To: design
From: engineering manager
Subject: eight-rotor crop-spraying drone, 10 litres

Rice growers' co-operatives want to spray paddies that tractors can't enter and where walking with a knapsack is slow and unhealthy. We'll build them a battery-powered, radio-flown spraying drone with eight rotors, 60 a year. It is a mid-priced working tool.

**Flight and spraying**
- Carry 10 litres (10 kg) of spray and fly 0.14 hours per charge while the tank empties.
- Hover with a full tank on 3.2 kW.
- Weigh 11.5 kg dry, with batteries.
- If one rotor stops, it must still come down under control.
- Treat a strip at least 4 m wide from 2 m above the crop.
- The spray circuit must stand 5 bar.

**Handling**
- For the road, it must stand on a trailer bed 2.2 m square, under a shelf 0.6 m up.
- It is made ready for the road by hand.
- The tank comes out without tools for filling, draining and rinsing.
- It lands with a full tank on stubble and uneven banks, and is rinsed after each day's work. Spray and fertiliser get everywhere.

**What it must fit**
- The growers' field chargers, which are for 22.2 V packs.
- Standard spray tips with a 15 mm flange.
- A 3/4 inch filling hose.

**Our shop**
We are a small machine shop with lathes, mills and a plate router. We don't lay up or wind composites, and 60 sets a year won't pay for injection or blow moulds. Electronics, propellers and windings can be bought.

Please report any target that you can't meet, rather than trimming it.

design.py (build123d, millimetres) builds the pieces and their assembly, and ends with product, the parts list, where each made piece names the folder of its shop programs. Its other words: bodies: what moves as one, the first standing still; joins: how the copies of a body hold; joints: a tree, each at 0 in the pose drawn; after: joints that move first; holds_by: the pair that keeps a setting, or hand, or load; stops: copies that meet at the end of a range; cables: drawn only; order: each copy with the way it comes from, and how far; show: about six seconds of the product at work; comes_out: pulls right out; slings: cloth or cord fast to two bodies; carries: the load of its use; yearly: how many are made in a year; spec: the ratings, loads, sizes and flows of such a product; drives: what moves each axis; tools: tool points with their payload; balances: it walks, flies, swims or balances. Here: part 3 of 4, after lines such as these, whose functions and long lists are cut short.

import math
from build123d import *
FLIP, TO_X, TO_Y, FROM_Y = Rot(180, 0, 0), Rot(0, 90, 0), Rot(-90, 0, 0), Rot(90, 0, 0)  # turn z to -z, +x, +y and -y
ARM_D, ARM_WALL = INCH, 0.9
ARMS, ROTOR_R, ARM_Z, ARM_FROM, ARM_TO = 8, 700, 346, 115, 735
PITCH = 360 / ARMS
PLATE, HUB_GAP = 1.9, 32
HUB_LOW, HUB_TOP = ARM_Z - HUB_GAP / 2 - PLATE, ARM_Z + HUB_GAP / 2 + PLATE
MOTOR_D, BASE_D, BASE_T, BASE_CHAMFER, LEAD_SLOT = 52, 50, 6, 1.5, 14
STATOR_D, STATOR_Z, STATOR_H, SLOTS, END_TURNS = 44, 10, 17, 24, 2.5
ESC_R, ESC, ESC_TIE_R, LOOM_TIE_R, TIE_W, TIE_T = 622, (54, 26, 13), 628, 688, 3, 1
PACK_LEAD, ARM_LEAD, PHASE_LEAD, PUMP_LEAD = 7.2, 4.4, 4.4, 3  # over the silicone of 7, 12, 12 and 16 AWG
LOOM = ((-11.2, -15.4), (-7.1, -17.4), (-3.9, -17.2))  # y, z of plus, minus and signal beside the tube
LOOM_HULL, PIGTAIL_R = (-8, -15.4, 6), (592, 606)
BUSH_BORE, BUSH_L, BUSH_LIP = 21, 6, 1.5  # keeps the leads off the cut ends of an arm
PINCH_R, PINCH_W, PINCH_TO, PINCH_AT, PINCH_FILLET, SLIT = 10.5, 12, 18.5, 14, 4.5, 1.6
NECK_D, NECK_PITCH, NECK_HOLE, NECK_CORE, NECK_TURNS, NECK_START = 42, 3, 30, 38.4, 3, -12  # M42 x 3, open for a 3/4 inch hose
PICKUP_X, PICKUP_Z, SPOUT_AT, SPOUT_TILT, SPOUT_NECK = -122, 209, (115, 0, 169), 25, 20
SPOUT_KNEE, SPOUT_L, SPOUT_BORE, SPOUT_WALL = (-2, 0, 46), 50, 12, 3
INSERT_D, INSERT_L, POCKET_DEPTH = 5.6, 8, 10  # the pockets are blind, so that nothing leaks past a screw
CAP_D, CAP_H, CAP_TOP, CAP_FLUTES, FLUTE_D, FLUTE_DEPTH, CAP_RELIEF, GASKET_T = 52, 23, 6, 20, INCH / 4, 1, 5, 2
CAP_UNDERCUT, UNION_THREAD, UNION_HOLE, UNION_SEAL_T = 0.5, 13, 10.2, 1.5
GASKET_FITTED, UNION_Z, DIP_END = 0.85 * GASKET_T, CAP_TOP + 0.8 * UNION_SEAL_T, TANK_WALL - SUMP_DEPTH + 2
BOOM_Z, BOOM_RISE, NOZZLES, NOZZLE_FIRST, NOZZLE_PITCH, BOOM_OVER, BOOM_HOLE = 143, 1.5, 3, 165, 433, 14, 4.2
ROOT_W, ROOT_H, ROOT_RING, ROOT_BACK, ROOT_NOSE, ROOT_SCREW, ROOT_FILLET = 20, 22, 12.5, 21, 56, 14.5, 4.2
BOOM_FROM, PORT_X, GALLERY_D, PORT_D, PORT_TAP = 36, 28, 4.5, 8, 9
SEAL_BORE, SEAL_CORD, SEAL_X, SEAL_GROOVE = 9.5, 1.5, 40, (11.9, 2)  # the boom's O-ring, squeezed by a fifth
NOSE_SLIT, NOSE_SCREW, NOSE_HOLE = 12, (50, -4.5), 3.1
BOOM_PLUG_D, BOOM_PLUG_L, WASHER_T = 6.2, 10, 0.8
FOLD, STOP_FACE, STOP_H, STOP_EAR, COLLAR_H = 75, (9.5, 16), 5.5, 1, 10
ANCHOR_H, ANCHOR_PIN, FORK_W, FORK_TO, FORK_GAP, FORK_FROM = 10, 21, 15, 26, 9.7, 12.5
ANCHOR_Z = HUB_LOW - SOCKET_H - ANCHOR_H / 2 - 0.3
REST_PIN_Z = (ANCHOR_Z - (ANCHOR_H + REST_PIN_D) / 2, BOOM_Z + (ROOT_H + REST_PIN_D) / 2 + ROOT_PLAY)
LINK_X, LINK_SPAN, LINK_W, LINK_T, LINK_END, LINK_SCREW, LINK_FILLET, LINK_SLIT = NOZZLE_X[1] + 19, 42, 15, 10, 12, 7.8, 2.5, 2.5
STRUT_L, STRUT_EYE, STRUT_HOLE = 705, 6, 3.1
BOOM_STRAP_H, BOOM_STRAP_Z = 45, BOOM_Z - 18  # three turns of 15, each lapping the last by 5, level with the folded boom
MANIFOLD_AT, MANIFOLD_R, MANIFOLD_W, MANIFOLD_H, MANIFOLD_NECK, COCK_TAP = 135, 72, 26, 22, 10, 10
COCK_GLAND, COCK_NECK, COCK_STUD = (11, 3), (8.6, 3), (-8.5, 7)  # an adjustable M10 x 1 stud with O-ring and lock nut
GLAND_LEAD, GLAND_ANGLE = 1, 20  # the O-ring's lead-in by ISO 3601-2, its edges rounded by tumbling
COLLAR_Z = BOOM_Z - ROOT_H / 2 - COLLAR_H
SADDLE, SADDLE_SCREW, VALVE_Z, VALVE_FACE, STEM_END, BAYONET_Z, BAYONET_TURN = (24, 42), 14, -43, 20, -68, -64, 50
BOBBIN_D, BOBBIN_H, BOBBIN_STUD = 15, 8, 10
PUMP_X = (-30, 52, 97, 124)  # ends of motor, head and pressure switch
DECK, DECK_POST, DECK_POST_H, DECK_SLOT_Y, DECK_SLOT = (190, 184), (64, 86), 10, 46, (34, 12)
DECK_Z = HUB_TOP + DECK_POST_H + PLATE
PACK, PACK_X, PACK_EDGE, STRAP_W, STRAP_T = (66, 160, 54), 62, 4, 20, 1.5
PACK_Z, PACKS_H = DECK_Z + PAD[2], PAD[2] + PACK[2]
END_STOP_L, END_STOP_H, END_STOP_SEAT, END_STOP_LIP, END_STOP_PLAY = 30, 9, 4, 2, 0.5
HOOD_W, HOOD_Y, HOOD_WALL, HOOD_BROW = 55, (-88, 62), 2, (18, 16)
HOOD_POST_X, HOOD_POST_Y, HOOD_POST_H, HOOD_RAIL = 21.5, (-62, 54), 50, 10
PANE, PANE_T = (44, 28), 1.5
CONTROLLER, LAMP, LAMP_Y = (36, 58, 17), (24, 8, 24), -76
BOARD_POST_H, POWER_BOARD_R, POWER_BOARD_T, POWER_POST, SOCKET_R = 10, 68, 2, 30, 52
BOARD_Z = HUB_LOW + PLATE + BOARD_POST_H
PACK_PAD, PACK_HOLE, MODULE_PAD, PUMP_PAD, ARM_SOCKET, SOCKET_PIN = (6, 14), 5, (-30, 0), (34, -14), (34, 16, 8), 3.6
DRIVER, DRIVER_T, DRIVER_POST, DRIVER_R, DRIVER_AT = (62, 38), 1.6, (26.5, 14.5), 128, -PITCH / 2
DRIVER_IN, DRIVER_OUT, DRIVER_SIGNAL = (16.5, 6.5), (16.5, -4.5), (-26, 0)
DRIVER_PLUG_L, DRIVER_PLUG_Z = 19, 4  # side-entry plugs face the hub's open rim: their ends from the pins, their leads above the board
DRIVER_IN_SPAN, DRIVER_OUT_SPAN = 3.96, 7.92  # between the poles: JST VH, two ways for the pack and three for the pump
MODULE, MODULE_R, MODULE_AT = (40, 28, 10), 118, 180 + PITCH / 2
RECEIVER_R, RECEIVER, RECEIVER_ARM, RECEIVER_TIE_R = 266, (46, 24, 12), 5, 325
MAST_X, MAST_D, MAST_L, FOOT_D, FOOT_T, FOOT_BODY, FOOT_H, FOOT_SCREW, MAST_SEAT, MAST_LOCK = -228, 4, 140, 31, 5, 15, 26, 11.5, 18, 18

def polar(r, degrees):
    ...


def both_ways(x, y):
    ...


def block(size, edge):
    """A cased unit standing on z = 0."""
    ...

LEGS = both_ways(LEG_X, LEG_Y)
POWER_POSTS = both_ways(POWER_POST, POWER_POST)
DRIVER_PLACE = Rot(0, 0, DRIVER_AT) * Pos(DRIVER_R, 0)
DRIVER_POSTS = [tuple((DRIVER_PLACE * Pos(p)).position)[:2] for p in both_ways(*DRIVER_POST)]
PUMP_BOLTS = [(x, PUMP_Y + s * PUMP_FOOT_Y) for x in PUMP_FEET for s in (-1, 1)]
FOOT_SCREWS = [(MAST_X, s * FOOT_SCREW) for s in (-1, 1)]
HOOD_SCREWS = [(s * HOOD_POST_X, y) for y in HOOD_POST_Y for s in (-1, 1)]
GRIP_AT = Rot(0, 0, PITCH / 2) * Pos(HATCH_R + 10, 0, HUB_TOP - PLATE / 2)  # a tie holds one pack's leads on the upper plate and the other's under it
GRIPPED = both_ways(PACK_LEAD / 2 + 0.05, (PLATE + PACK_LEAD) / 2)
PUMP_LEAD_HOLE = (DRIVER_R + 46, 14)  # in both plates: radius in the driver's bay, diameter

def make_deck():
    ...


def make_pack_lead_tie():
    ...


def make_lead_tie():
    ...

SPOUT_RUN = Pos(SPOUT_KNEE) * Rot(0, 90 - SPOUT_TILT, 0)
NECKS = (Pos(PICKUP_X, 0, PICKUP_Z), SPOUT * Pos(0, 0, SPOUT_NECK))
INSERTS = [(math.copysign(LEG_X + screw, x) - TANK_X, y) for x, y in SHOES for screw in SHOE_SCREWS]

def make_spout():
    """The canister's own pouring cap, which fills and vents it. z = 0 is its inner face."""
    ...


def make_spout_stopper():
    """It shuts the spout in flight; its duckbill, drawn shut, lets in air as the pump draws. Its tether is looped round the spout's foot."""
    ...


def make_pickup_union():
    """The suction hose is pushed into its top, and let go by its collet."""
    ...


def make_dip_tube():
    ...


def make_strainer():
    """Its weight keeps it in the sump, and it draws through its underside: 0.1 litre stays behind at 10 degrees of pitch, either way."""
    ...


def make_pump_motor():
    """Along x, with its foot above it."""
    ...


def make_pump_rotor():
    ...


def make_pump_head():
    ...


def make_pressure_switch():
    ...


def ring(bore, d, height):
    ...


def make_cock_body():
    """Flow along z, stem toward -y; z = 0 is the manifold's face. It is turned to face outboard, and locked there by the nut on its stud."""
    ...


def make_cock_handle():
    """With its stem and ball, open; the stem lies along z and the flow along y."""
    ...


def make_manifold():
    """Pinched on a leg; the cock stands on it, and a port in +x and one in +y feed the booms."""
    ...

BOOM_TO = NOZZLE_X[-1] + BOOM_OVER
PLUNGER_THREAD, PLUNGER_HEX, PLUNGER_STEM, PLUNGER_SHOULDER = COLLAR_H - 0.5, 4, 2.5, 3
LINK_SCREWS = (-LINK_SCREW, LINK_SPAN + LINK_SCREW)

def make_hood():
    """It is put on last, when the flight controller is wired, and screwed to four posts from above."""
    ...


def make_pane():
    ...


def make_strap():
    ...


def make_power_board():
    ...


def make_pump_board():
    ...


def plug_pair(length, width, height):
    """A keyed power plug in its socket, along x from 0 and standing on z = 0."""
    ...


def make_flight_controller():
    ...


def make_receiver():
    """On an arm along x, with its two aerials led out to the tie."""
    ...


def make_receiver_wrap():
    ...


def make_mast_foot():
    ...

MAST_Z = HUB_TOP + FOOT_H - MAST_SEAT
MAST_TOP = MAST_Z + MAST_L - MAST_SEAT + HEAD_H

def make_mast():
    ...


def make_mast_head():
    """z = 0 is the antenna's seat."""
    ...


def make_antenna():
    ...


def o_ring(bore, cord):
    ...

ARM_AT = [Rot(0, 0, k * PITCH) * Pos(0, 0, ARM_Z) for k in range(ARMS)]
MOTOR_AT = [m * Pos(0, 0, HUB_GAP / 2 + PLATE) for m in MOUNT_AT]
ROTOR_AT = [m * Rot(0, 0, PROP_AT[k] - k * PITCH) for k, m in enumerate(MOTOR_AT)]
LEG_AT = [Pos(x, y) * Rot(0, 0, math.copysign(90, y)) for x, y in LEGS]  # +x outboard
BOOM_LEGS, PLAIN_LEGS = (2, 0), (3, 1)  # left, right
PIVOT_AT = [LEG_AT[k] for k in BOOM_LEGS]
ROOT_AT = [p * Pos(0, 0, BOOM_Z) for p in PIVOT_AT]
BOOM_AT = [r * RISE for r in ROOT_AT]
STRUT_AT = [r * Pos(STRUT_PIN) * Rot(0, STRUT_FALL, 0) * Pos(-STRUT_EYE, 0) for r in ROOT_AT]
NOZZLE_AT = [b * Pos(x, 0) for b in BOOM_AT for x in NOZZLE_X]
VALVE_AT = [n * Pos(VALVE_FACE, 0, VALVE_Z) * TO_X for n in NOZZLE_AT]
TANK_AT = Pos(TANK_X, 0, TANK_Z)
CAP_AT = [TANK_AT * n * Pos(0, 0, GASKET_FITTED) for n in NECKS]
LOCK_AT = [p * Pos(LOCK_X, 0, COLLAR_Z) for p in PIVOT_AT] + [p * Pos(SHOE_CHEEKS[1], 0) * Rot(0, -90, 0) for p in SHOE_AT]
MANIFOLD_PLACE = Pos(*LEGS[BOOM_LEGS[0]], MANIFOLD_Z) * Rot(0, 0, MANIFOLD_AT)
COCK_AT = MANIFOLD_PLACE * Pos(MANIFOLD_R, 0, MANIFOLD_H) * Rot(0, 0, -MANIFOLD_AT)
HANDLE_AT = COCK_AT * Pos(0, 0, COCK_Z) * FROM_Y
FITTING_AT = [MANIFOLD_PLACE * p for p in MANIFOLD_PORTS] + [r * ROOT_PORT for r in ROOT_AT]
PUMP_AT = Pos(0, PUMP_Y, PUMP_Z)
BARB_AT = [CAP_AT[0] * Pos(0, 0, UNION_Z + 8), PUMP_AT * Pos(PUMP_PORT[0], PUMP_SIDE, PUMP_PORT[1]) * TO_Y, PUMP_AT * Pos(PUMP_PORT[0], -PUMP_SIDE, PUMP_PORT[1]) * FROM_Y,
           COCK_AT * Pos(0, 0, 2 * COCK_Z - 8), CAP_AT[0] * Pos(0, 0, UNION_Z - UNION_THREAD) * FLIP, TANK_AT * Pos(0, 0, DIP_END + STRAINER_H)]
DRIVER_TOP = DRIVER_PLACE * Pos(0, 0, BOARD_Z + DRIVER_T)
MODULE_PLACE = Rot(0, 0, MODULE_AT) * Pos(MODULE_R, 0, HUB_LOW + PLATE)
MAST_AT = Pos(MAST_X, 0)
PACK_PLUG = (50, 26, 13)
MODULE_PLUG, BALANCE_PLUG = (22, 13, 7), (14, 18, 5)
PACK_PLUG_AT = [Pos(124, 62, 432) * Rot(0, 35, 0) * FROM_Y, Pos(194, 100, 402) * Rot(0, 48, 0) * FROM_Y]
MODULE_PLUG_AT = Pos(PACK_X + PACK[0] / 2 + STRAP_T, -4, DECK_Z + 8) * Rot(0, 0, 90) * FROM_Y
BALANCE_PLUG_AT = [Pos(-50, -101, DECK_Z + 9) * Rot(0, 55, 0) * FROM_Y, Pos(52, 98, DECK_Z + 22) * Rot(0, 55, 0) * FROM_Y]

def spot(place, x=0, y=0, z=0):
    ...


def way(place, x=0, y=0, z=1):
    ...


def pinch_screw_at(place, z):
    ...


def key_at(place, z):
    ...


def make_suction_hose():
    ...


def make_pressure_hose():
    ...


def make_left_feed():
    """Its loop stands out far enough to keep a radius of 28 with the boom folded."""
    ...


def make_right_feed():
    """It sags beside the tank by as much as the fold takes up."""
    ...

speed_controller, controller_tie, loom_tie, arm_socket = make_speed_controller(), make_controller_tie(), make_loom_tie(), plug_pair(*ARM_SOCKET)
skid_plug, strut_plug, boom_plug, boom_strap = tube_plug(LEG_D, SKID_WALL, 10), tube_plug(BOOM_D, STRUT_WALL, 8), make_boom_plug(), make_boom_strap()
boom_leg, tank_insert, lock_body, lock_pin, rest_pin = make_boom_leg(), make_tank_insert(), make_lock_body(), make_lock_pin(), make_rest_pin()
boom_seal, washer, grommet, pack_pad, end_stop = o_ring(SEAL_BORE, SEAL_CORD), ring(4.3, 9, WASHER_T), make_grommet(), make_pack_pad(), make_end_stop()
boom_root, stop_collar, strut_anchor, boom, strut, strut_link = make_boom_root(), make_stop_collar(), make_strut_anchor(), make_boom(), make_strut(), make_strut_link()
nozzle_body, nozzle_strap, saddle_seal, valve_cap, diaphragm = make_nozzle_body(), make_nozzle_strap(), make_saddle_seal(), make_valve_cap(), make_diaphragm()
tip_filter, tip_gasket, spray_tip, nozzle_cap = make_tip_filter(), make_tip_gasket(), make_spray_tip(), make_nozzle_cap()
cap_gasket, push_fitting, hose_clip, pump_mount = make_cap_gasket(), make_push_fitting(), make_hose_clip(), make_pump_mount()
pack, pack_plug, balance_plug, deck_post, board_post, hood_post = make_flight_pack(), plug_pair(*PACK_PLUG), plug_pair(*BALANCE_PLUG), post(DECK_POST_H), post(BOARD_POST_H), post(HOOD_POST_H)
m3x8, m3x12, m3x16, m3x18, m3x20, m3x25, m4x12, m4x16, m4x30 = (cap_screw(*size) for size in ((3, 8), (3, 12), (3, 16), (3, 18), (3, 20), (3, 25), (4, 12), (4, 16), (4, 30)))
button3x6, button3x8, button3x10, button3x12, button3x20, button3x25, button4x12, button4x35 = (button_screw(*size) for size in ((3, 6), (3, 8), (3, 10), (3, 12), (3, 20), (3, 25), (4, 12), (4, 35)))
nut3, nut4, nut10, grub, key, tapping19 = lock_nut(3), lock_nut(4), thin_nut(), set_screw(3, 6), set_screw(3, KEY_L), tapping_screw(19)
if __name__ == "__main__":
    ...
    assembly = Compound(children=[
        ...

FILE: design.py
        CAP_AT[1] * make_spout(),  # Spout-1
        CAP_AT[1] * SPOUT_RUN * Pos(0, 0, SPOUT_L) * make_spout_stopper(),  # Spout stopper-1
        CAP_AT[0] * Pos(0, 0, CAP_TOP) * ring(10, 14, UNION_SEAL_T),  # Union seal-1
        CAP_AT[0] * Pos(0, 0, UNION_Z) * make_pickup_union(),  # Pickup union-1
        CAP_AT[0] * FLIP * nut10,  # Union nut-1
        TANK_AT * make_dip_tube(),  # Dip tube-1
        TANK_AT * Pos(0, 0, DIP_END) * make_strainer(),  # Strainer-1
        PUMP_AT * make_pump_motor(),  # Pump motor-1
        PUMP_AT * make_pump_rotor(),  # Pump rotor-1
        PUMP_AT * make_pump_head(),  # Pump head-1
        PUMP_AT * make_pressure_switch(),  # Pressure switch-1
        *[Pos(x, y, HUB_LOW - BOBBIN_H) * pump_mount for x, y in PUMP_BOLTS],  # Pump mount
        *[Pos(x, y, HUB_LOW + PLATE) * nut4 for x, y in PUMP_BOLTS],  # Mount nut
        *[Pos(x, y, HUB_LOW - BOBBIN_H - 3) * FLIP * nut4 for x, y in PUMP_BOLTS],  # Pump nut
        make_suction_hose(),  # Suction hose-1
        make_pressure_hose(),  # Pressure hose-1
        make_left_feed(),  # Left feed-1
        make_right_feed(),  # Right feed-1
        *[b * Pos(0, 0, 3) * hose_clip for b in BARB_AT[1:]],  # Hose clip
        MANIFOLD_PLACE * make_manifold(),  # Manifold-1
        pinch_screw_at(MANIFOLD_PLACE, MANIFOLD_H / 2) * m3x12,  # Manifold pinch screw-1
        COCK_AT * make_cock_body(),  # Cock body-1
        HANDLE_AT * make_cock_handle(),  # Cock handle-1
        COCK_AT * nut10,  # Cock nut-1
        COCK_AT * Pos(0, 0, -(GLAND_LEAD + COCK_GLAND[1]) / 2) * o_ring(8.5, SEAL_CORD),  # Cock seal-1
        *[f * push_fitting for f in FITTING_AT],  # Push fitting
        *[p * Pos(0, 0, COLLAR_Z) * stop_collar for p in PIVOT_AT],  # Stop collar
        *[pinch_screw_at(p, COLLAR_Z + COLLAR_H / 2) * m3x12 for p in PIVOT_AT],  # Collar pinch screw
        *[key_at(p, COLLAR_Z + COLLAR_H / 2) * key for p in PIVOT_AT],  # Collar key
        *[p * lock_body for p in LOCK_AT],  # Lock body
        *[p * lock_pin for p in LOCK_AT],  # Lock pin
        *[r * boom_root for r in ROOT_AT],  # Boom root
        *[b * Pos(SEAL_X, 0) * TO_X * boom_seal for b in BOOM_AT],  # Boom seal
        *[r * Pos(NOSE_SCREW[0], ROOT_W / 2, NOSE_SCREW[1]) * TO_Y * button3x25 for r in ROOT_AT],  # Nose screw
        *[r * Pos(NOSE_SCREW[0], -ROOT_W / 2, NOSE_SCREW[1]) * FROM_Y * nut3 for r in ROOT_AT],  # Nose nut
        *[r * Pos(-ROOT_SCREW, s * ROOT_W / 2) * turn * washer for r in ROOT_AT for s, turn in ((1, TO_Y), (-1, FROM_Y))],  # Root washer
        *[r * Pos(-ROOT_SCREW, ROOT_W / 2 + WASHER_T) * TO_Y * m4x30 for r in ROOT_AT],  # Root screw
        *[r * Pos(-ROOT_SCREW, -ROOT_W / 2 - WASHER_T) * FROM_Y * nut4 for r in ROOT_AT],  # Root nut
        *[b * Pos(BOOM_FROM, 0) * boom for b in BOOM_AT],  # Boom
        *[b * Pos(BOOM_TO, 0) * TO_X * boom_plug for b in BOOM_AT],  # Boom plug
        *[p * Pos(0, 0, ANCHOR_Z) * strut_anchor for p in PIVOT_AT],  # Strut anchor
        *[p * Pos(0, 0, z) * TO_Y * rest_pin for p in PIVOT_AT for z in REST_PIN_Z],  # Rest pin
        *[LEG_AT[k] * Pos(0, 0, BOOM_STRAP_Z) * boom_strap for k in PLAIN_LEGS],  # Boom strap
        *[pinch_screw_at(p, ANCHOR_Z) * m3x18 for p in PIVOT_AT],  # Anchor bolt
        *[p * Pos(-PINCH_AT, -PINCH_W / 2, ANCHOR_Z) * FROM_Y * nut3 for p in PIVOT_AT],  # Anchor nut
        *[p * Pos(ANCHOR_PIN, FORK_W / 2, ANCHOR_Z) * TO_Y * m3x20 for p in PIVOT_AT],  # Strut bolt
        *[p * Pos(ANCHOR_PIN, -FORK_W / 2, ANCHOR_Z) * FROM_Y * nut3 for p in PIVOT_AT],  # Strut nut
        *[s * strut for s in STRUT_AT],  # Strut
        *[s * Pos(STRUT_L, 0) * TO_X * strut_plug for s in STRUT_AT],  # Strut plug
        *[b * Pos(LINK_X, 0) * strut_link for b in BOOM_AT],  # Strut link
        *[b * Pos(LINK_X, LINK_W / 2, z) * TO_Y * button3x20 for b in BOOM_AT for z in LINK_SCREWS],  # Link screw
        *[b * Pos(LINK_X, -LINK_W / 2, z) * FROM_Y * nut3 for b in BOOM_AT for z in LINK_SCREWS],  # Link nut
        *[n * nozzle_body for n in NOZZLE_AT],  # Nozzle body
        *[n * nozzle_strap for n in NOZZLE_AT],  # Nozzle strap
        *[n * Pos(0, s * SADDLE_SCREW, 8) * tapping19 for n in NOZZLE_AT for s in (-1, 1)],  # Nozzle screw
        *[n * saddle_seal for n in NOZZLE_AT],  # Saddle seal
        *[v * diaphragm for v in VALVE_AT],  # Diaphragm
        *[v * valve_cap for v in VALVE_AT],  # Valve cap
        *[n * Pos(0, 0, STEM_END) * tip_filter for n in NOZZLE_AT],  # Tip filter
        *[n * tip_gasket for n in NOZZLE_AT],  # Tip gasket
        *[n * Pos(0, 0, STEM_END - 3) * spray_tip for n in NOZZLE_AT],  # Spray tip
        *[n * nozzle_cap for n in NOZZLE_AT],  # Nozzle cap
        *[Pos(x, y, HUB_LOW + PLATE) * board_post for x, y in POWER_POSTS + DRIVER_POSTS],  # Board post
        *[Pos(x, y, HUB_LOW) * FLIP * button3x6 for x, y in POWER_POSTS + DRIVER_POSTS],  # Post screw
        *[Pos(x, y, BOARD_Z + t) * button3x6 for spots, t in ((POWER_POSTS, POWER_BOARD_T), (DRIVER_POSTS, DRIVER_T)) for x, y in spots],  # Board screw
        Pos(0, 0, BOARD_Z) * make_power_board(),  # Power board-1
        *[Rot(0, 0, k * PITCH) * Pos(SOCKET_R, 0, BOARD_Z + POWER_BOARD_T) * arm_socket for k in range(ARMS)],  # Arm socket
        DRIVER_PLACE * Pos(0, 0, BOARD_Z) * make_pump_board(),  # Pump board-1
        *[Pos(*polar(PUMP_LEAD_HOLE[0], DRIVER_AT), z) * grommet for z in (HUB_LOW, HUB_TOP - PLATE)],  # Grommet
        GRIP_AT * make_pack_lead_tie(),  # Pack lead tie-1
        MODULE_PLACE * block(MODULE, 1.5),  # Power module-1
        *[Pos(x, y, HUB_TOP) * deck_post for x, y in both_ways(*DECK_POST)],  # Deck post
        *[Pos(x, y, HUB_TOP - PLATE) * FLIP * button3x6 for x, y in both_ways(*DECK_POST)],  # Deck post screw
        *[Pos(x, y, DECK_Z + END_STOP_SEAT) * button3x10 for x, y in both_ways(*DECK_POST)],  # Deck screw
        *[Pos(x, y, DECK_Z) * Rot(0, 0, 180 * (y < 0)) * end_stop for x, y in both_ways(*DECK_POST)],  # End stop
        *[Pos(s * PACK_X, 0, DECK_Z) * pack_pad for s in (1, -1)],  # Pack pad
        Pos(0, 0, DECK_Z - PLATE) * make_deck(),  # Deck-1
        Pos(0, 0, DECK_Z) * make_flight_controller(),  # Flight controller-1
        Pos(0, LAMP_Y, DECK_Z) * block(LAMP, 2),  # Status lamp-1
        Pos(0, 0, DECK_Z) * make_hood(),  # Hood-1
        Pos(0, HOOD_Y[0] + HOOD_WALL, DECK_Z + PANE[1] / 2 + 5) * TO_Y * make_pane(),  # Pane-1
        *[Pos(x, y, DECK_Z) * hood_post for x, y in HOOD_SCREWS],  # Hood post
        *[Pos(x, y, DECK_Z - PLATE) * FLIP * button3x8 for x, y in HOOD_SCREWS],  # Hood post screw

        *[Pos(x, y, DECK_Z + PACKS_H) * button3x10 for x, y in HOOD_SCREWS],  # Hood screw
        *[Pos(s * PACK_X, 0, PACK_Z) * pack for s in (1, -1)],  # Flight pack
        Pos(0, 0, DECK_Z) * make_strap(),  # Strap-1
        *[p * pack_plug for p in PACK_PLUG_AT],  # Pack plug
        MODULE_PLUG_AT * plug_pair(*MODULE_PLUG),  # Module plug-1
        *[p * balance_plug for p in BALANCE_PLUG_AT],  # Balance plug
        ARM_AT[RECEIVER_ARM] * make_receiver(),  # Receiver-1
        ARM_AT[RECEIVER_ARM] * make_receiver_wrap(),  # Receiver wrap-1
        ARM_AT[RECEIVER_ARM] * Pos(RECEIVER_TIE_R, 0) * make_lead_tie(),  # Aerial tie-1
        MAST_AT * Pos(0, 0, HUB_TOP) * make_mast_foot(),  # Mast foot-1
        *[Pos(x, y, HUB_TOP - PLATE) * FLIP * button3x8 for x, y in FOOT_SCREWS],  # Foot screw
        MAST_AT * Pos(MAST_D / 2 + 8, 0, HUB_TOP + MAST_LOCK) * TO_X * button3x8,  # Mast screw-1
        MAST_AT * Pos(0, 0, MAST_Z) * make_mast(),  # Mast-1
        MAST_AT * Pos(0, 0, MAST_TOP) * make_mast_head(),  # Mast head-1
        MAST_AT * Pos(0, 0, MAST_TOP) * make_antenna(),  # Antenna-1
    ])

# ---------------------------------------------------------------- the product


def made(folder, material, finish, **more):
    return {"folder": folder, "material": material, "finish": finish, **more}


def bought(name, finish, material, grams, **more):
    return {"bought": name, "finish": finish, "material": material, "grams": grams, **more}


def thread(male, d, pitch, start, end):
    return {"male": male, "d": d, "pitch": pitch, "from": list(start), "to": list(end)}


def copies(name, count, group=0):
    """The names of the group-th run of count copies."""
    return [f"{name}-{group * count + k + 1}" for k in range(count)]


def one(name, k=0):
    return f"{name}-{k + 1}"


def put(names, source=None, travel=30, **more):
    names = [names] if isinstance(names, str) else names
    return {"put": names, **({"from": list(source), "travel": travel} if source else {}), **more}


def lead(d, finish, *points):
    """A cable on the frame through points; one given as (point, direction) keeps that direction."""
    spots = [Vector(p[0] if len(p) == 2 else p) for p in points]
    smooth = lambda k: (spots[min(k + 1, len(spots) - 1)] - spots[k]) / max((spots[min(k + 1, len(spots) - 1)] - spots[k]).length, 1) + (spots[k] - spots[max(k - 1, 0)]) / max((spots[k] - spots[max(k - 1, 0)]).length, 1)
    return {"d": d, "finish": finish, "through": [["frame", list(spots[k]), list((Vector(p[1]) if len(p) == 2 else smooth(k)).normalized())] for k, p in enumerate(points)]}


def aimed(place, at, toward):
    return spot(place, *at), way(place, *toward)


AL, AL_SHEET, ACETAL = "aluminium 6061-T6", "aluminium 7075-T6", "acetal (POM)"
CARBON, PLATE_GREY, SILVER, GOLD = "#1d1e21 anodised aluminium", "#4a4c50 anodised aluminium", "aluminium", "#d9a21b anodised aluminium"
BLACK, WHITE, BLUE, YELLOW, BEIGE = "#151517 plastic", "#f0f0ec plastic", "#23439b plastic", "#f0c419 plastic", "#dcc9a0 plastic"
RED_WIRE, BLACK_WIRE, BLUE_WIRE = "#d22c20 plastic", "black rubber", "#3f7fd6 plastic"
MOTOR = "frameless outrunner motor 4417, 24-slot wound stator and 28 magnets, 400 rpm/V, 22.2 V 1300 W"
PUMP = "DC motor 24 V 45 W with diaphragm pump head, 3.5 L/min, and 5 bar pressure switch"
COCK = "mini ball valve, adjustable M10x1 stud x 7 mm barb, butterfly handle"
PLUNGER = "spring-loaded index plunger M6, 4 mm pin, with rest position"
ABOVE, BELOW, X, Y = (0, 0, 1), (0, 0, -1), (1, 0, 0), (0, 1, 0)
BACK, AFT = (-1, 0, 0), (0, -1, 0)
PROPS = [one("Propeller CW" if k % 2 else "Propeller CCW", k // 2) for k in range(ARMS)]
BOOMS, LOCKS = ("left boom", "right boom"), ("left lock", "right lock", *[f"tank lock {k + 1}" for k in range(4)])
LEG_NAMES = [one("Boom leg", BOOM_LEGS.index(k)) if k in BOOM_LEGS else one("Leg", PLAIN_LEGS.index(k)) for k in range(4)]
NOZZLE_PIECES = ("Nozzle body", "Nozzle strap", "Saddle seal", "Diaphragm", "Valve cap", "Tip filter", "Tip gasket", "Spray tip", "Nozzle cap")

pieces = {
    "Lower plate": made("lower_plate", AL_SHEET, PLATE_GREY),
    "Upper plate": made("upper_plate", AL_SHEET, PLATE_GREY),
    "Deck": made("deck", AL_SHEET, PLATE_GREY),
    "Motor plate": made("motor_plate", AL_SHEET, CARBON),
    "Root clamp": made("root_clamp", AL, SILVER),
    "Hub spacer": made("hub_spacer", AL, SILVER),
    "Arm": made("arm", AL, CARBON),
    "Tip saddle": made("tip_saddle", AL, SILVER),
    "Tip cap": made("tip_cap", AL, SILVER),
    "Motor base": made("motor_base", AL, GOLD),
    "Bell": made("bell", AL, GOLD),
    "Rotor ring": made("rotor_ring", "mild steel S235", "blackened steel"),
    "Motor shaft": made("motor_shaft", "stainless steel 420", "stainless steel"),
    "Bearing sleeve": made("bearing_sleeve", AL, SILVER),
    "Propeller cap": made("propeller_cap", AL, CARBON),
    "Leg socket": made("leg_socket", AL, SILVER),
    "Leg": made("leg", AL, CARBON),
    "Boom leg": made("boom_leg", AL, CARBON),
    "Skid tee": made("skid_tee", AL, SILVER),
    "Skid": made("skid", AL, CARBON),
    "Bearer": made("bearer", AL, CARBON),
    "Bearer plug": made("bearer_plug", AL, SILVER),
    "Tank": made("tank", "HDPE", WHITE, threads=[thread(True, NECK_D, NECK_PITCH, spot(n), spot(n, z=NECK_START - 1)) for n in NECKS]),
    "Tank shoe": made("tank_shoe", ACETAL, "#c9b24a plastic"),
    "Pickup cap": made("pickup_cap", "PP", BLUE, threads=[thread(False, NECK_D, NECK_PITCH, (0, 0, -CAP_RELIEF), (0, 0, CAP_TOP - CAP_H))]),
    "Cap gasket": made("cap_gasket", "rubber EPDM", "black rubber"),
    "Manifold": made("manifold", AL, SILVER),
    "Stop collar": made("stop_collar", AL, SILVER),
    "Boom root": made("boom_root", ACETAL, BEIGE),
    "Boom": made("boom", AL, CARBON),
    "Boom plug": made("boom_plug", AL, CARBON),
    "Strut anchor": made("strut_anchor", ACETAL, BLACK),
    "Strut": made("strut", AL, CARBON),
    "Strut link": made("strut_link", "PA6", BEIGE),
    "Hood": made("hood", "ASA", WHITE),
    "End stop": made("end_stop", "ASA", "#4a4c50 plastic"),
    "Pane": made("pane", "acrylic", "clear"),
    "Mast foot": made("mast_foot", AL, CARBON),
    "Mast head": made("mast_head", AL, SILVER),
    "Power board": made("power_board", "FR4", "green"),
    "Pump board": made("pump_board", "FR4", "green"),
    "Stator": bought(MOTOR, "copper", "electrical steel", 143),
    "Magnet set": bought(MOTOR, "nickel", "neodymium magnet", 30),
    "Bearing outer": {"bought": "BEARING 686"},
    "Bearing inner": {"bought": "BEARING 686"},
    "Shim": bought("shim washer 6 x 8 x 0.5", "brass", "brass", 0.1),
    "Shaft clip": {"bought": "DIN6799 5"},
    "Propeller CCW": bought("carbon propeller 18 x 6, anticlockwise", "#77787c plastic", "carbon fibre", 38),
    "Propeller CW": bought("carbon propeller 18 x 6, clockwise", "#77787c plastic", "carbon fibre", 38),
    "Speed controller": bought("brushless speed controller 6S 25 V 80 A, sensorless, with bullet sockets for the phases", BLUE_WIRE, "electronics", 58),
    "Controller tie": bought("cable tie 3 x 200", WHITE, "PA6", 0.6, flexible=True),
    "Loom tie": bought("cable tie 3 x 150", WHITE, "PA6", 0.5, flexible=True),
    "Aerial tie": bought("cable tie 3 x 150", WHITE, "PA6", 0.5, flexible=True),
    "Pack lead tie": bought("cable tie 3 x 100", BLACK, "PA6", 0.3, flexible=True),
    "Arm bush": bought("open tube-end bush 25", "black rubber", "rubber EPDM", 1),
    "Grommet": bought("cable grommet, hole 14, bore 9, for 2 plate", "black rubber", "rubber EPDM", 0.8),
    "Hatch trim": bought("edge trim for 2 plate, 480 long", "black rubber", "rubber EPDM", 5),
    "Pack pad": bought("adhesive anti-slip battery pad 66 x 160 x 1", "black rubber", "silicone", 12),
    "Tank insert": bought("knurled heat-set insert M4 x 8, for a 5.6 hole", "brass", "brass", 1.1, threads=[thread(False, 4, 0.7, (0, 0, 0), (0, 0, INSERT_L))]),
    "Lock body": bought(PLUNGER, "stainless steel", "stainless steel 304", 3, threads=[thread(True, 6, 1, (0, 0, 0), (0, 0, PLUNGER_THREAD))]),
    "Lock pin": bought(PLUNGER, "blackened steel", "stainless steel 304", 3),
    "Rest pin": bought("slotted spring pin ISO 8752 3 x 22", "stainless steel", "stainless spring steel 301", 0.8),
    "Boom seal": {"bought": "ORING 9.5x1.5", "material": "rubber FKM"},
    "Cock seal": {"bought": "ORING 8.5x1.5", "material": "rubber FKM"},
    "Skid plug": bought("tube end plug 16, for a 3.2 wall", "black rubber", "rubber EPDM", 1.3),
    "Boom strap": bought("hook-and-loop strap 15 x 170, back to back", BLACK, "fabric", 3, flexible=True),
    "Mast": bought("pultruded carbon rod 4 x 140", BLACK, "carbon fibre", 2.7),
    "Strut plug": bought("tube end plug 9.5", "black rubber", "rubber EPDM", 0.6),
    "Spout": bought("canister pouring cap 42 x 3 with vent", BLUE, "PP", 30, threads=[thread(False, NECK_D, NECK_PITCH, (0, 0, 0), (0, 0, CAP_TOP - CAP_H))]),
    "Spout stopper": bought("push-in stopper for a 12 mm bore, with duckbill air valve and loop tether", BLUE, "rubber EPDM", 2.8),
    "Pickup union": bought("bulkhead union M10x1, push-in for 10 mm tube x 7 mm barb", "brass", "brass", 24, threads=[thread(True, 10, 1, (0, 0, 0), (0, 0, -UNION_THREAD))]),
    "Union seal": bought("sealing washer 10 x 14 x 1.5", "black rubber", "rubber EPDM", 0.2),
    "Dip tube": bought("silicone hose 10 x 6.6, 255 long", WHITE, "silicone", 14),
    "Strainer": bought("weighted suction strainer 20 mm, 50 mesh, 7 mm barb", "stainless steel", "stainless steel 304", 24),
    "Pump motor": bought(PUMP, BLACK, "steel", 270),
    "Pump rotor": bought(PUMP, "steel", "steel", 130),
    "Pump head": bought(PUMP, "#d6d8c4 plastic", "PA6", 105),
    "Pressure switch": bought(PUMP, BLACK, "PA6", 25),
    "Pump mount": bought("rubber bobbin mount 15 x 8, two stainless M4 studs", "black rubber", "stainless steel 304", 6,  # rubber between two studs, drawn as one solid
                         threads=[thread(True, 4, 0.7, (0, 0, z), (0, 0, z + s * BOBBIN_STUD)) for z, s in ((0, -1), (BOBBIN_H, 1))]),
    "Suction hose": bought("polyurethane hose 10 x 6.6, 280 long", WHITE, "TPU", 15),
    "Pressure hose": bought("braided silicone hose 10 x 6.6, 8 bar, 485 long", WHITE, "silicone", 25),
    "Left feed": bought("polyurethane hose 8 x 5, 8 bar, 200 long", WHITE, "TPU", 7),
    "Right feed": bought("polyurethane hose 8 x 5, 8 bar, 640 long", WHITE, "TPU", 23),
    "Hose clip": bought("mini screw hose clip 9 to 11 mm", "stainless steel", "stainless steel 304", 2.5),
    "Cock body": bought(COCK, BEIGE, "acetal (POM)", 14, threads=[thread(True, 10, 1, (0, 0, a), (0, 0, b)) for a, b in ((-COCK_NECK[1], COCK_STUD[0]), (0, COCK_STUD[1]))]),
    "Cock handle": bought(COCK, "#e89a3c plastic", "acetal (POM)", 6),
    "Push fitting": bought("push-in fitting M8x1 x 8 mm tube, with collet clip and seal", "#4f7fd0 plastic", "acetal (POM)", 4, threads=[thread(True, PORT_D, 1, (0, 0, 0), (0, 0, -7))]),
    "Root washer": {"bought": "ISO7089 M4 stainless", "finish": "stainless steel"},
    "Shoe washer": {"bought": "ISO7089 M4 stainless", "finish": "stainless steel"},
    "Nozzle body": bought("wet-boom nozzle holder for 9.5 mm pipe", BLACK, "PP", 26, threads=[thread(True, 20, 1.5, (VALVE_FACE, 0, VALVE_Z), (VALVE_FACE - 8, 0, VALVE_Z))]),
    "Nozzle strap": bought("strap for nozzle holder, 9.5 mm pipe", BLACK, "PP", 9),
    "Saddle seal": bought("saddle seal 4 x 8", "black rubber", "rubber EPDM", 0.2),
    "Diaphragm": bought("anti-drip diaphragm 19 mm", "black rubber", "rubber EPDM", 0.4),
    "Valve cap": bought("anti-drip cap with spring cartridge, 0.7 bar", BLACK, "PP", 7, threads=[thread(False, 20, 1.5, (0, 0, 0), (0, 0, -7.5))]),
    "Tip filter": bought("nozzle tip filter, 100 mesh", "#2e8b57 plastic", "PP", 0.7),
    "Tip gasket": bought("nozzle cap seat gasket, recessed for filter and tip", "black rubber", "rubber EPDM", 1.1),
    "Spray tip": bought("flat-fan spray tip 110-01, 0.39 L/min at 3 bar", "#3f9a6c plastic", "acetal (POM)", 1.5),
    "Nozzle cap": bought("bayonet nozzle cap", "#4fae7d plastic", "PA6", 6),
    "Board post": bought("aluminium standoff M3 x 10, female", SILVER, "aluminium", 0.5, threads=[thread(False, 3, 0.5, (0, 0, 0), (0, 0, BOARD_POST_H))]),
    "Deck post": bought("aluminium standoff M3 x 10, female", SILVER, "aluminium", 0.5, threads=[thread(False, 3, 0.5, (0, 0, 0), (0, 0, DECK_POST_H))]),
    "Hood post": bought("aluminium standoff M3 x 50, female", SILVER, "aluminium", 2.6, threads=[thread(False, 3, 0.5, (0, 0, 0), (0, 0, HOOD_POST_H))]),
    "Arm socket": bought("connector XT60PW, board socket with its plug, 60 A", YELLOW, "PA6", 7),  # each plug here and below is one solid with its socket
    "Power module": bought("power module, 6S in, 5 V 3 A out, with voltage sense", BLACK, "electronics", 25),
    "Flight controller": bought("multirotor flight controller 5 V 2 W, with gyroscopes, accelerometers and barometer", "#8d9096 paint", "electronics", 70),
    "Status lamp": bought("status LED module 5 V 0.5 W", "#b9c8ee plastic", "electronics", 12),
    "Receiver": bought("radio receiver 2.4 GHz 5 V 0.5 W, S.Bus", "#7a2a2a plastic", "electronics", 14),
    "Receiver wrap": bought("adhesive foam tape 50 x 3, white", WHITE, "foam", 4),
    "Antenna": bought("satellite receiver and compass 5 V 0.5 W", WHITE, "electronics", 30),
    "Flight pack": bought("lithium polymer battery 6S 22.2 V 10 Ah 25C, with balance lead", "#cfd0d2 plastic", "lithium polymer", 1320),
    "Strap": bought("hook-and-loop battery strap 20 x 600", "#333438 plastic", "fabric", 14, flexible=True),
    "Pack plug": bought("connector QS8-S anti-spark, 8 mm contacts, plug and socket, 200 A, 300 A for 30 s", YELLOW, "PA6", 38),
    "Module plug": bought("connector T-plug, plug and socket", RED_WIRE, "PA6", 4),
    "Balance plug": bought("connector JST-XH 7 way, balance plug", WHITE, "PA6", 1),
    **{name: {"bought": f"{size} stainless with locking patch", "finish": "stainless steel"} for size, names in {  # screws in tapped metal
        "ISO4762 M3x8": ("Clamp screw",), "ISO4762 M3x12": ("Socket pinch screw", "Tee pinch screw", "Manifold pinch screw", "Collar pinch screw"), "ISO4762 M3x16": ("Tip screw",),
        "ISO4762 M3x25": ("Clamp bolt",), "ISO4762 M4x12": ("Spacer screw",), "ISO4762 M4x16": ("Socket screw",), "ISO7380 M3x6": ("Post screw", "Board screw", "Deck post screw"),
        "ISO7380 M3x8": ("Motor screw", "Plate screw", "Foot screw", "Mast screw", "Hood post screw"), "ISO7380 M3x10": ("Deck screw", "Hood screw"), "ISO7380 M3x12": ("Propeller screw",),
        "ISO7380 M4x12": ("Shoe screw",), "ISO7380 M4x35": ("Tee bolt",), "ISO4026 M3x5": ("Arm key", "Tee key", "Collar key"), "ISO4026 M3x6": ("Bell grub screw",)}.items() for name in names},
    **{name: {"bought": f"{size} stainless", "finish": "stainless steel"} for size, names in {
        "ISO4762 M3x18": ("Anchor bolt",), "ISO4762 M3x20": ("Strut bolt",), "ISO4762 M4x30": ("Root screw",), "ISO7380 M3x20": ("Link screw",), "ISO7380 M3x25": ("Nose screw",),
        "ISO10511 M3": ("Anchor nut", "Strut nut", "Link nut", "Nose nut"), "ISO10511 M4": ("Mount nut", "Pump nut", "Root nut"), "ISO4035 M10x1": ("Union nut", "Cock nut"),
        "TAPPING 2.9x19": ("Nozzle screw",)}.items() for name in names},
}

bodies = {
    "frame": [],
    **{f"rotor {k + 1}": [*[one(n, k) for n in ("Bell", "Motor shaft", "Bearing sleeve", "Shim", "Shaft clip", "Bell grub screw", "Rotor ring", "Magnet set", "Propeller cap")], PROPS[k],
                          *copies("Bearing inner", 2, k), *copies("Propeller screw", 2, k)] for k in range(ARMS)},
    "pump shaft": ["Pump rotor-1"],
    "cock": ["Cock handle-1"],
    "filler cap": ["Spout-1", "Spout stopper-1"],
    **{name: [one("Lock pin", k)] for k, name in enumerate(LOCKS)},
    **{name: [*[one(n, k) for n in ("Boom root", "Boom seal", "Nose screw", "Nose nut", "Root screw", "Root nut", "Boom", "Boom plug", "Strut anchor", "Anchor bolt", "Anchor nut", "Strut bolt", "Strut nut", "Strut", "Strut plug", "Strut link")],
              one("Push fitting", k + 2), *copies("Root washer", 2, k), *copies("Link screw", 2, k), *copies("Link nut", 2, k), *copies("Nozzle screw", 2 * NOZZLES, k), *[c for n in NOZZLE_PIECES for c in copies(n, NOZZLES, k)]] for k, name in enumerate(BOOMS)},
}

joins = [
    *[[one("Arm", k), c, "clamp"] for k in range(ARMS) for c in copies("Root clamp", 2, k) + copies("Tip saddle", 2, k) + copies("Tip cap", 2, k)],
    *[[one(a, k), one(b, k), how] for k in range(ARMS) for a, b, how in (
        ("Stator", "Motor base", "glue"), ("Magnet set", "Rotor ring", "glue"), ("Rotor ring", "Bell", "glue"), ("Motor shaft", "Bell", "press"),
        ("Controller tie", "Arm", "tie"), ("Controller tie", "Speed controller", "tie"), ("Loom tie", "Arm", "tie"))],
    *[[c, one("Motor base", k), "press"] for k in range(ARMS) for c in copies("Bearing outer", 2, k)],
    *[[c, one("Arm", k), "press"] for k in range(ARMS) for c in copies("Arm bush", 2, k)],
    ["Grommet-1", "Lower plate-1", "snap"], ["Grommet-2", "Upper plate-1", "snap"], ["Hatch trim-1", "Upper plate-1", "glue"], ["Pack lead tie-1", "Upper plate-1", "tie"],
    *[[c, "Power board-1", "solder"] for c in copies("Arm socket", ARMS)],
    *[[leg, one(n, k), "clamp"] for k, leg in enumerate(LEG_NAMES) for n in ("Leg socket", "Skid tee")],
    *[[one("Bearer plug", k), one("Bearer", int(x < 0)), "glue"] for k, (x, y) in enumerate(LEGS)],
    *[[c, "Tank-1", "press"] for c in copies("Tank insert", len(INSERTS))],
    *[[one("Skid plug", k), one("Skid", k // 2), "press"] for k in range(4)],
    *[[one("Stop collar", k), one("Boom leg", k), "clamp"] for k in range(2)],
    *[[c, one("Boom leg", k), "press"] for k in range(2) for c in copies("Rest pin", 2, k)],
    *[[one("Boom strap", k), one("Leg", k), "tie"] for k in range(2)],
    *[[one(a, k), one(b, k), how] for k in range(2) for a, b, how in (("Boom", "Boom root", "clamp"), ("Boom plug", "Boom", "glue"), ("Strut plug", "Strut", "press"),
                                                                            ("Strut link", "Boom", "clamp"), ("Strut link", "Strut", "clamp"))],
    *[[one(n, k), one("Boom", k // NOZZLES), "clamp"] for k in range(2 * NOZZLES) for n in ("Nozzle body", "Nozzle strap")],
    *[[one("Tip filter", k), one("Nozzle body", k), "press"] for k in range(2 * NOZZLES)],  # pushed in by hand; the cap squeezes its flange through the gasket
    ["Manifold-1", "Boom leg-1", "clamp"], ["Spout stopper-1", "Spout-1", "press"],
    *[[one("Hose clip", k), h, "clamp"] for k, h in enumerate(("Suction hose-1", "Pressure hose-1", "Pressure hose-1", "Dip tube-1", "Dip tube-1"))],
    *[[h, b, "press"] for h, ends in (("Suction hose-1", ("Pickup union-1", "Pump head-1")), ("Pressure hose-1", ("Pump head-1", "Cock body-1")), ("Dip tube-1", ("Pickup union-1", "Strainer-1"))) for b in ends],
    *[[h, one("Push fitting", k), "press"] for h, ends in (("Left feed-1", (1, 2)), ("Right feed-1", (0, 3))) for k in ends],  # a collet grips each end, and lets go when pushed
    ["Power module-1", "Lower plate-1", "glue"], ["Flight controller-1", "Deck-1", "glue"], ["Status lamp-1", "Deck-1", "glue"], ["Antenna-1", "Mast head-1", "glue"],  # on foam tape
    *[[c, "Deck-1", "glue"] for c in copies("Pack pad", 2)], ["Pane-1", "Hood-1", "glue"], ["Mast head-1", "Mast-1", "glue"],
    *[["Strap-1", c, "tie"] for c in ("Deck-1", "Flight pack-1", "Flight pack-2")],  # drawn through its buckle and closed by hook and loop
    ["Receiver wrap-1", "Receiver-1", "glue"], ["Receiver wrap-1", one("Arm", RECEIVER_ARM), "glue"], ["Aerial tie-1", one("Arm", RECEIVER_ARM), "tie"],
]


def motor_steps(k):
    """One motor on its plate and saddles, built aside; its bell is balanced before it goes in."""
    r, bearings = ROTOR_AT[k], list(zip(copies("Bearing outer", 2, k), copies("Bearing inner", 2, k)))
    return [
        {"group": f"bell {k + 1}", "steps": [put(one("Bell", k)), put(one("Motor shaft", k), BELOW), put(one("Bell grub screw", k), way(r, 0, -1, 0), 25),
                                            put(one("Rotor ring", k), BELOW), put(one("Magnet set", k), BELOW)]},
        {"group": f"motor {k + 1}", "steps": [put(one("Motor base", k)), put(list(bearings[0]), BELOW), put(one("Bearing sleeve", k), ABOVE), put(list(bearings[1]), ABOVE),
                                             put(one("Stator", k), ABOVE), put(f"@bell {k + 1}", ABOVE, 40), put(one("Shim", k), BELOW, 10), put(one("Shaft clip", k), way(r, -1, 0, 0), 35),
                                             put(one("Motor plate", k), BELOW, 10), put(copies("Motor screw", 4, k), BELOW, 12),
                                             put(copies("Tip saddle", 2, k), BELOW, 10), put(one("Arm key", 2 * k + 1), BELOW, 20), put(copies("Plate screw", 4, k), ABOVE, 50)]},
    ]


def nozzle_steps(k):
    n = NOZZLE_AT[k]
    return [{"group": f"nozzle {k + 1}", "steps": [
        put(one("Nozzle body", k)), put(one("Saddle seal", k), way(n), 12), put(one("Diaphragm", k), way(n, 1, 0, 0), 10), put(one("Valve cap", k), way(n, 1, 0, 0), 15),
        *[put(one(name, k), way(n, z=-1), 25) for name in ("Tip filter", "Tip gasket", "Spray tip")],
        put(one("Nozzle cap", k), way(n, z=-1), 25, turn={"at": spot(n), "axis": way(n), "angle": BAYONET_TURN})]}]


def boom_steps(k):
    b, s, side, nozzles = BOOM_AT[k], STRUT_AT[k], way(BOOM_AT[k], 0, 1, 0), range(k * NOZZLES, (k + 1) * NOZZLES)
    out, other = way(b, 1, 0, 0), way(b, 0, -1, 0)
    return [*[step for n in nozzles for step in nozzle_steps(n)], {"group": BOOMS[k], "steps": [
        put(one("Boom root", k)), put(one("Boom seal", k), out, 25), put(one("Push fitting", k + 2), other, 10),
        put(one("Root washer", 2 * k), side, 5), put(one("Root screw", k), side, 35), put(one("Root washer", 2 * k + 1), other, 12), put(one("Root nut", k), other, 12),
        put(one("Boom", k), out), put(one("Nose screw", k), side), put(one("Nose nut", k), other, 10), put(one("Strut link", k), out, BOOM_TO - LINK_X + 20), put(one("Boom plug", k), out, 15),
        put([f"@nozzle {n + 1}" for n in nozzles], way(b, z=-1), 20), put(copies("Nozzle strap", NOZZLES, k), way(b), 20), put(copies("Nozzle screw", 2 * NOZZLES, k), way(b), 25),
        put(one("Strut", k), way(s, -1, 0, 0), 120), put(one("Strut plug", k), way(s, 1, 0, 0), 15), put(copies("Link screw", 2, k), side, 25), put(copies("Link nut", 2, k), other, 10),
        put(one("Strut anchor", k), way(ROOT_AT[k], -1, 0, 0)), put(one("Strut bolt", k), side), put(one("Strut nut", k), other, 15), put(one("Anchor bolt", k), side, 20),
        put(one("Anchor nut", k), other, 10)]}]


SIDES = ((0, Y, BACK), (1, AFT, X))  # the legs on one side: their pair, the way outboard, the way of their pinch screws
order = [
    put("Lower plate-1"), put("Grommet-1", ABOVE, 8),
    put(copies("Board post", 8), ABOVE), put(copies("Post screw", 8), BELOW, 10), put(copies("Pump mount", 4), BELOW, 20), put(copies("Mount nut", 4), ABOVE, 15),
    put(copies("Leg socket", 4), BELOW), put(copies("Hub spacer", 8), ABOVE), put(copies("Socket screw", 8), BELOW, 25),
    put(copies("Root clamp", 2 * ARMS), ABOVE), put(copies("Clamp screw", 4 * ARMS), BELOW, 12),
    {"group": "power board", "steps": [put("Power board-1"), put(copies("Arm socket", ARMS), ABOVE, 15)]},
    put(["@power board", "Pump board-1", "Power module-1"], ABOVE), put(copies("Board screw", 8), ABOVE, 20),
    *[step for k, a in enumerate(ARM_AT) for step in (put(one("Arm", k), way(a, *X), 120), put(one("Arm key", 2 * k), ABOVE, 10),
                                                            put(one("Arm bush", 2 * k), way(a, *BACK), 10), put(one("Arm bush", 2 * k + 1), way(a, *X), 10))],
    {"group": "upper plate", "steps": [put("Upper plate-1"), put("Hatch trim-1", in_place="wound"), put("Grommet-2", ABOVE, 8), put([*copies("Deck post", 4), "Mast foot-1"], ABOVE),
                                       put(copies("Deck post screw", 4) + copies("Foot screw", 2), BELOW, 12)]},
    put("@upper plate", ABOVE), put(copies("Clamp bolt", 4 * ARMS), ABOVE), put(copies("Spacer screw", 8), ABOVE, 15), put("Pack lead tie-1", in_place="tied"),
    put(["Pump motor-1", "Pump rotor-1", "Pump head-1", "Pressure switch-1"], BELOW), put(copies("Pump nut", 4), BELOW, 50),
    *[step for k in range(ARMS) for step in motor_steps(k)],
    put(copies("Loom tie", ARMS), in_place="tied"), put([f"@motor {k + 1}" for k in range(ARMS)], ABOVE), put(copies("Tip cap", 2 * ARMS), BELOW), put(copies("Tip screw", 4 * ARMS), BELOW),
    *[put(one("Speed controller", k), way(ARM_AT[k], 0, -1, 1), 60) for k in range(ARMS)], put(copies("Controller tie", ARMS), in_place="tied"),
    put("Receiver-1", ABOVE), put(["Receiver wrap-1", "Aerial tie-1"], in_place="wound"),
    *boom_steps(0), *boom_steps(1),
    *[{"group": f"bearer {k + 1}", "steps": [put(one("Bearer", k)), put(one("Bearer plug", k), Y), put(one("Bearer plug", 3 - k), AFT)]} for k in range(2)],
    *[{"group": f"collar {k + 1}", "steps": [put(one("Stop collar", k)), put(one("Collar pinch screw", k), way(PIVOT_AT[k], 0, 1, 0), 15), put([one("Lock body", k), one("Lock pin", k)], BELOW, 20)]}
      for k in range(2)],
    {"group": "cock", "steps": [put(["Cock body-1", "Cock handle-1"]), put("Cock nut-1", BELOW, 20), put("Cock seal-1", BELOW, 12)]},
    {"group": "manifold", "steps": [put("Manifold-1"), put("@cock", ABOVE, 15), *[put(one("Push fitting", k), way(FITTING_AT[k]), 10) for k in range(2)],
                                    put("Manifold pinch screw-1", way(MANIFOLD_PLACE, 0, 1, 0), 15)]},
    {"group": "gear", "steps": [
        put("@bearer 1"), put("Skid tee-1", Y), put("Skid-1", X, 350), put("Skid tee-2", BACK, 200), put("@bearer 2", AFT), put(copies("Tee bolt", 2), Y, 40),
        {"group": "second skid", "steps": [put("Skid-2"), put("Skid tee-3", BACK, 200), put("Skid tee-4", X, 200)]}, put("@second skid", AFT), put(copies("Tee bolt", 2, 1), AFT, 40),
        put(["Skid plug-1", "Skid plug-4"], X, 15), put(["Skid plug-2", "Skid plug-3"], BACK, 15),
        put(LEG_NAMES, ABOVE), *[put(copies(n, 2, k), side, 15) for k, _, side in SIDES for n in ("Tee key", "Tee pinch screw")],
        put("@manifold", ABOVE, 240), put(["@collar 1", "@collar 2"], ABOVE, 220), put([f"@{name}" for name in BOOMS], ABOVE, 210),
        *[put(names, way(p, *Y), 25) for k, p in enumerate(PIVOT_AT) for names in (one("Collar key", k), copies("Rest pin", 2, k))]]},
    put("@gear", BELOW, 80), *[put(copies("Socket pinch screw", 2, k), path=[[20 * side[0], 0, 0], [0, 100 * out[1], 0]]) for k, out, side in SIDES],
    {"group": "pickup", "steps": [put("Pickup cap-1"), put("Union seal-1", ABOVE, 10), put("Pickup union-1", ABOVE, 40), put("Union nut-1", BELOW), put("Cap gasket-1", BELOW), put("Hose clip-4", BELOW)]},
    {"group": "strainer", "steps": [put("Strainer-1"), put("Hose clip-5", ABOVE)]},
    {"group": "tank", "steps": [
        put("Tank-1"), put(copies("Tank insert", len(INSERTS)), BELOW, 12), put(copies("Tank shoe", 4), BELOW),
        put(copies("Shoe washer", len(INSERTS)), BELOW, 18), put(copies("Shoe screw", len(INSERTS)), BELOW, 18),
        put("@strainer", path=[[0, 0, 60], [PICKUP_X, 0, 0], [0, 0, 180]]), put("@pickup", ABOVE, 40), put("Dip tube-1", in_place="threaded"),  # the three go in joined, the hose bending
        put("Cap gasket-2", way(CAP_AT[1])), put("Spout-1", way(CAP_AT[1]), 21, lead=NECK_PITCH, at=spot(CAP_AT[1])), put("Spout stopper-1", in_place="threaded")]},
    put("@tank", path=[[0, 0, 16], [400, 0, 0]]),  # with its locks parked and its hose let go, it comes out the same way, to be filled, drained and rinsed
    *[put([one("Lock body", k), one("Lock pin", k)], way(LOCK_AT[k], z=-1), 20) for k in range(len(BOOMS), len(LOCKS))],
    *[put(one("Hose clip", k), way(b), 20) for k, b in enumerate(BARB_AT[1:4])],
    put(["Suction hose-1", "Pressure hose-1", "Left feed-1", "Right feed-1"], in_place="threaded"),  # they are bent by hand and pushed home at both ends
    put(copies("Boom strap", 2), in_place="wound"),
    {"group": "deck", "steps": [put("Deck-1"), put(["Flight controller-1", "Status lamp-1", *copies("Pack pad", 2), *copies("Hood post", 4)], ABOVE), put(copies("Hood post screw", 4), BELOW, 12)]},
    put("@deck", ABOVE), put(copies("End stop", 4), ABOVE), put(copies("Deck screw", 4), ABOVE, 15),
    {"group": "hood", "steps": [put("Hood-1"), put("Pane-1", BELOW, 40)]},
    put("@hood", ABOVE, 70), put(copies("Hood screw", 4), ABOVE, 15),
    {"group": "mast", "steps": [put("Mast-1"), put("Mast head-1", ABOVE), put("Antenna-1", ABOVE)]},
    put("@mast", ABOVE), put("Mast screw-1", X, 12),
    put(PROPS, ABOVE, 15), put(copies("Propeller cap", ARMS), ABOVE, 10), put(copies("Propeller screw", 2 * ARMS), ABOVE, 15),
    put(copies("Flight pack", 2), ABOVE, 70), put("Strap-1", in_place="wound"),
    put(copies("Pack plug", 2), ABOVE), put("Module plug-1", X), put("Balance plug-1", AFT), put("Balance plug-2", Y),
]

# Supply rails
#   The flight packs have no cut-out, which would drop the aircraft: each branch is fused, and the flight controller lands at 21 V.
#   Rotor 1 to 8: 60 A fuse and socket J1 to J8 of the power board, 12 AWG through the arm, 80 A speed controller (59 A peak), three 12 AWG phase leads to the stator.
#   The controllers find the rotor from back-EMF, so there are no encoders; there are no brakes and no fans.
# 5 V, 3 A: power module, fed from the fused outlet of the power board through the red plug. It feeds the flight controller, and through it
#   the antenna with its compass, the receiver and the status lamp, each by one cable. Outputs 1 to 8 go to the speed controllers, 9 to the pump board.
# 22.2 V, 2 A: another fused outlet of the power board, pump board (two-way plug in, 4 A fuse, MOSFET, three-way plug out), pressure switch, pump motor.
# Stop: the radio disarms the flight controller, and loss of the link stops the pump; pulling the two pack plugs cuts the drives.
BOARD_TOP, SOCKET_END, PORT_Z = BOARD_Z + POWER_BOARD_T, SOCKET_R + ARM_SOCKET[0], DECK_Z + 8
WIRES = (RED_WIRE, BLACK_WIRE)
# The ways of plus and of minus, in bends of three diameters: from each pack plug to the tie, and from there to the power board
NEAR_LOOP = (((186, 69, 389), (175, 96, 376), (123, 104, 378)), ((179, 69, 379), (170, 96, 368), (136, 103, 370)))
FAR_LOOP = (((239, 91, 342), (223, 80, 324), (187, 63, 334), (151, 63, 349)), ((233, 84, 340), (225, 65, 327), (199, 49, 332), (161, 54, 349)))
NEAR_TAIL = (((52, 20, 370), (17, 14, 364)), ((53, 6, 368), (17, -10, 364)))
FAR_TAIL = (((63, 31, 357), (11, 19, 368)), ((60, 20, 355), (9, -6, 367)))


def through_arm(k, inside, outside):
    """Along the inside of arm k, round its open tip and back to a tail of the speed controller."""
    a = ARM_AT[k]
    middle, across = [(p + q) / 2 for p, q in zip(inside, outside)], [q - p for p, q in zip(inside, outside)]
    end = ARM_TO + 2 * BUSH_LIP
    return [aimed(a, (ARM_FROM - BUSH_LIP, *inside), X), aimed(a, (end, *inside), X), aimed(a, (end + math.hypot(*across) / 2, *middle), (0, *across)),
            aimed(a, (end, *outside), BACK), aimed(a, (PIGTAIL_R[1], *outside), BACK)]


def from_controller(x, side):
    """Out of one end of the flight controller and down through the slot in the deck."""
    return [((x, side * CONTROLLER[1] / 2, PORT_Z), (0, side, 0)), ((x, side * (DECK_SLOT_Y - 2), DECK_Z - 2), BELOW)]


def plug_ends(place, size, pole):
    """Where one pole's lead enters a plug pair, and where it leaves."""
    return [aimed(place, (x, (1 - 2 * pole) * size[1] / 4, size[2] / 2), X) for x in (0, size[0])]


def arm_leads(k):
    a, m, side = ARM_AT[k], MOTOR_AT[k], 1 if k < ARMS / 2 else -1
    return [
        *[lead(ARM_LEAD, WIRES[n], aimed(a, (SOCKET_END, y, 0), X), *through_arm(k, inside, LOOM[n])) for n, (y, inside) in enumerate(((SOCKET_PIN, (1.2, 7.8)), (-SOCKET_PIN, (5.6, 5.4))))],
        lead(1.8, BLACK_WIRE, *from_controller(side * (9 - 6 * (k % 4)), side), spot(a, 56, 0, 13), aimed(a, (SOCKET_END, 0, 11), X), *through_arm(k, (-3, 7), LOOM[2])),
        *[lead(PHASE_LEAD, colour, aimed(a, (ESC_R + ESC[0] / 2, 6 * s, ARM_D / 2 + ESC[2] / 2 + 1), X), aimed(m, (-BASE_D / 2 - 1, 4.5 * s, 2.4), X), aimed(m, (-17.5, 4.5 * s, STATOR_Z - END_TURNS), ABOVE))
          for s, colour in ((-1, RED_WIRE), (0, "#e8862a plastic"), (1, BLACK_WIRE))],
    ]


def pole_leads(n):
    """Plus (n = 0) or minus (n = 1) of everything that has two leads."""
    colour, s, end = WIRES[n], 1 - 2 * n, PACK[1] / 2
    near, far = (plug_ends(p, PACK_PLUG, n) for p in PACK_PLUG_AT)
    module = plug_ends(MODULE_PLUG_AT, MODULE_PLUG, n)
    pad = lambda side: ((side * PACK_PAD[0], s * PACK_PAD[1], BOARD_TOP), BELOW)
    gripped = lambda level: aimed(GRIP_AT, (0, s * GRIPPED[0][0], level * GRIPPED[0][1]), BACK)
    through = lambda y, z: aimed(DRIVER_TOP, (PUMP_LEAD_HOLE[0] - DRIVER_R + 2, y, z), BELOW)
    inlet = [aimed(DRIVER_TOP, (DRIVER_IN[0] + x, DRIVER_IN[1] - s * DRIVER_IN_SPAN / 2, DRIVER_PLUG_Z), BACK) for x in (DRIVER_PLUG_L, 0)]
    outlet = [aimed(DRIVER_TOP, (DRIVER_OUT[0] + x, DRIVER_OUT[1] + s * DRIVER_OUT_SPAN / 2, DRIVER_PLUG_Z), X) for x in (0, DRIVER_PLUG_L)]
    return [
        lead(PACK_LEAD, colour, ((PACK_X - 22, end, 420 + 3.5 * s), (0, 1, 0.6)), (62, 104, 441 + 3.5 * s), (96, 82, 446 + 4 * s), near[0]),
        lead(PACK_LEAD, colour, near[1], *NEAR_LOOP[n], gripped(1), *NEAR_TAIL[n], pad(1)),
        lead(PACK_LEAD, colour, ((-PACK_X, end, 410 + 4 * s), Y), (-30, 118, 408 + 4 * s), (70, 124, 404 + 5 * s), (150, 108, 412 + 5 * s), far[0]),
        lead(PACK_LEAD, colour, far[1], *FAR_LOOP[n], gripped(-1), *FAR_TAIL[n], pad(-1)),
        lead(PUMP_LEAD, colour, ((PUMP_PAD[0], PUMP_PAD[1] - 2 * s, BOARD_TOP), ABOVE),  # up through the hatch, along the upper plate and down again
             *[spot(DRIVER_TOP, x, -2 * s, z) for x, z in ((-76, 18), (-48, 26.5), (12, 26.5), (37, 34))], through(-2 * s, 24), through(-2 * s, 20),
             spot(DRIVER_TOP, 45, 4 - 2 * s, 8), *inlet),
        lead(2, colour, *outlet, through(2 * s, -9), through(2 * s, -18), aimed(PUMP_AT, (PUMP_X[3], 5 * s, 0), BACK)),
        lead(2, colour, ((MODULE_PAD[0], MODULE_PAD[1] + 2 * s, BOARD_TOP), ABOVE), (-18, 14 + 2 * s, 364), (40, 62 + 2 * s, HUB_TOP + 4), (92, 83 + 2 * s, HUB_TOP + 5),
             (105 + 2 * s, 80 + s, 382), (113 + 2 * s, 44, 383 + s), (module[1][0], way(MODULE_PLUG_AT, *BACK))),
        lead(2.5, colour, (module[0][0], way(MODULE_PLUG_AT, *BACK)), (104, -62, 387 + 3 * s), (92, -97, 386 + 3 * s), (58 + 2 * s, -108, 377), (45 + 2 * s, -112, 362), (26, -92 + 2 * s, 355), (-40, -80 + 2 * s, 356),
             (-68, -42 + 2 * s, 354), aimed(MODULE_PLACE, (-MODULE[0] / 2, 4 * s, 5), X)),
    ]


RECEIVER_PLACE = ARM_AT[RECEIVER_ARM]
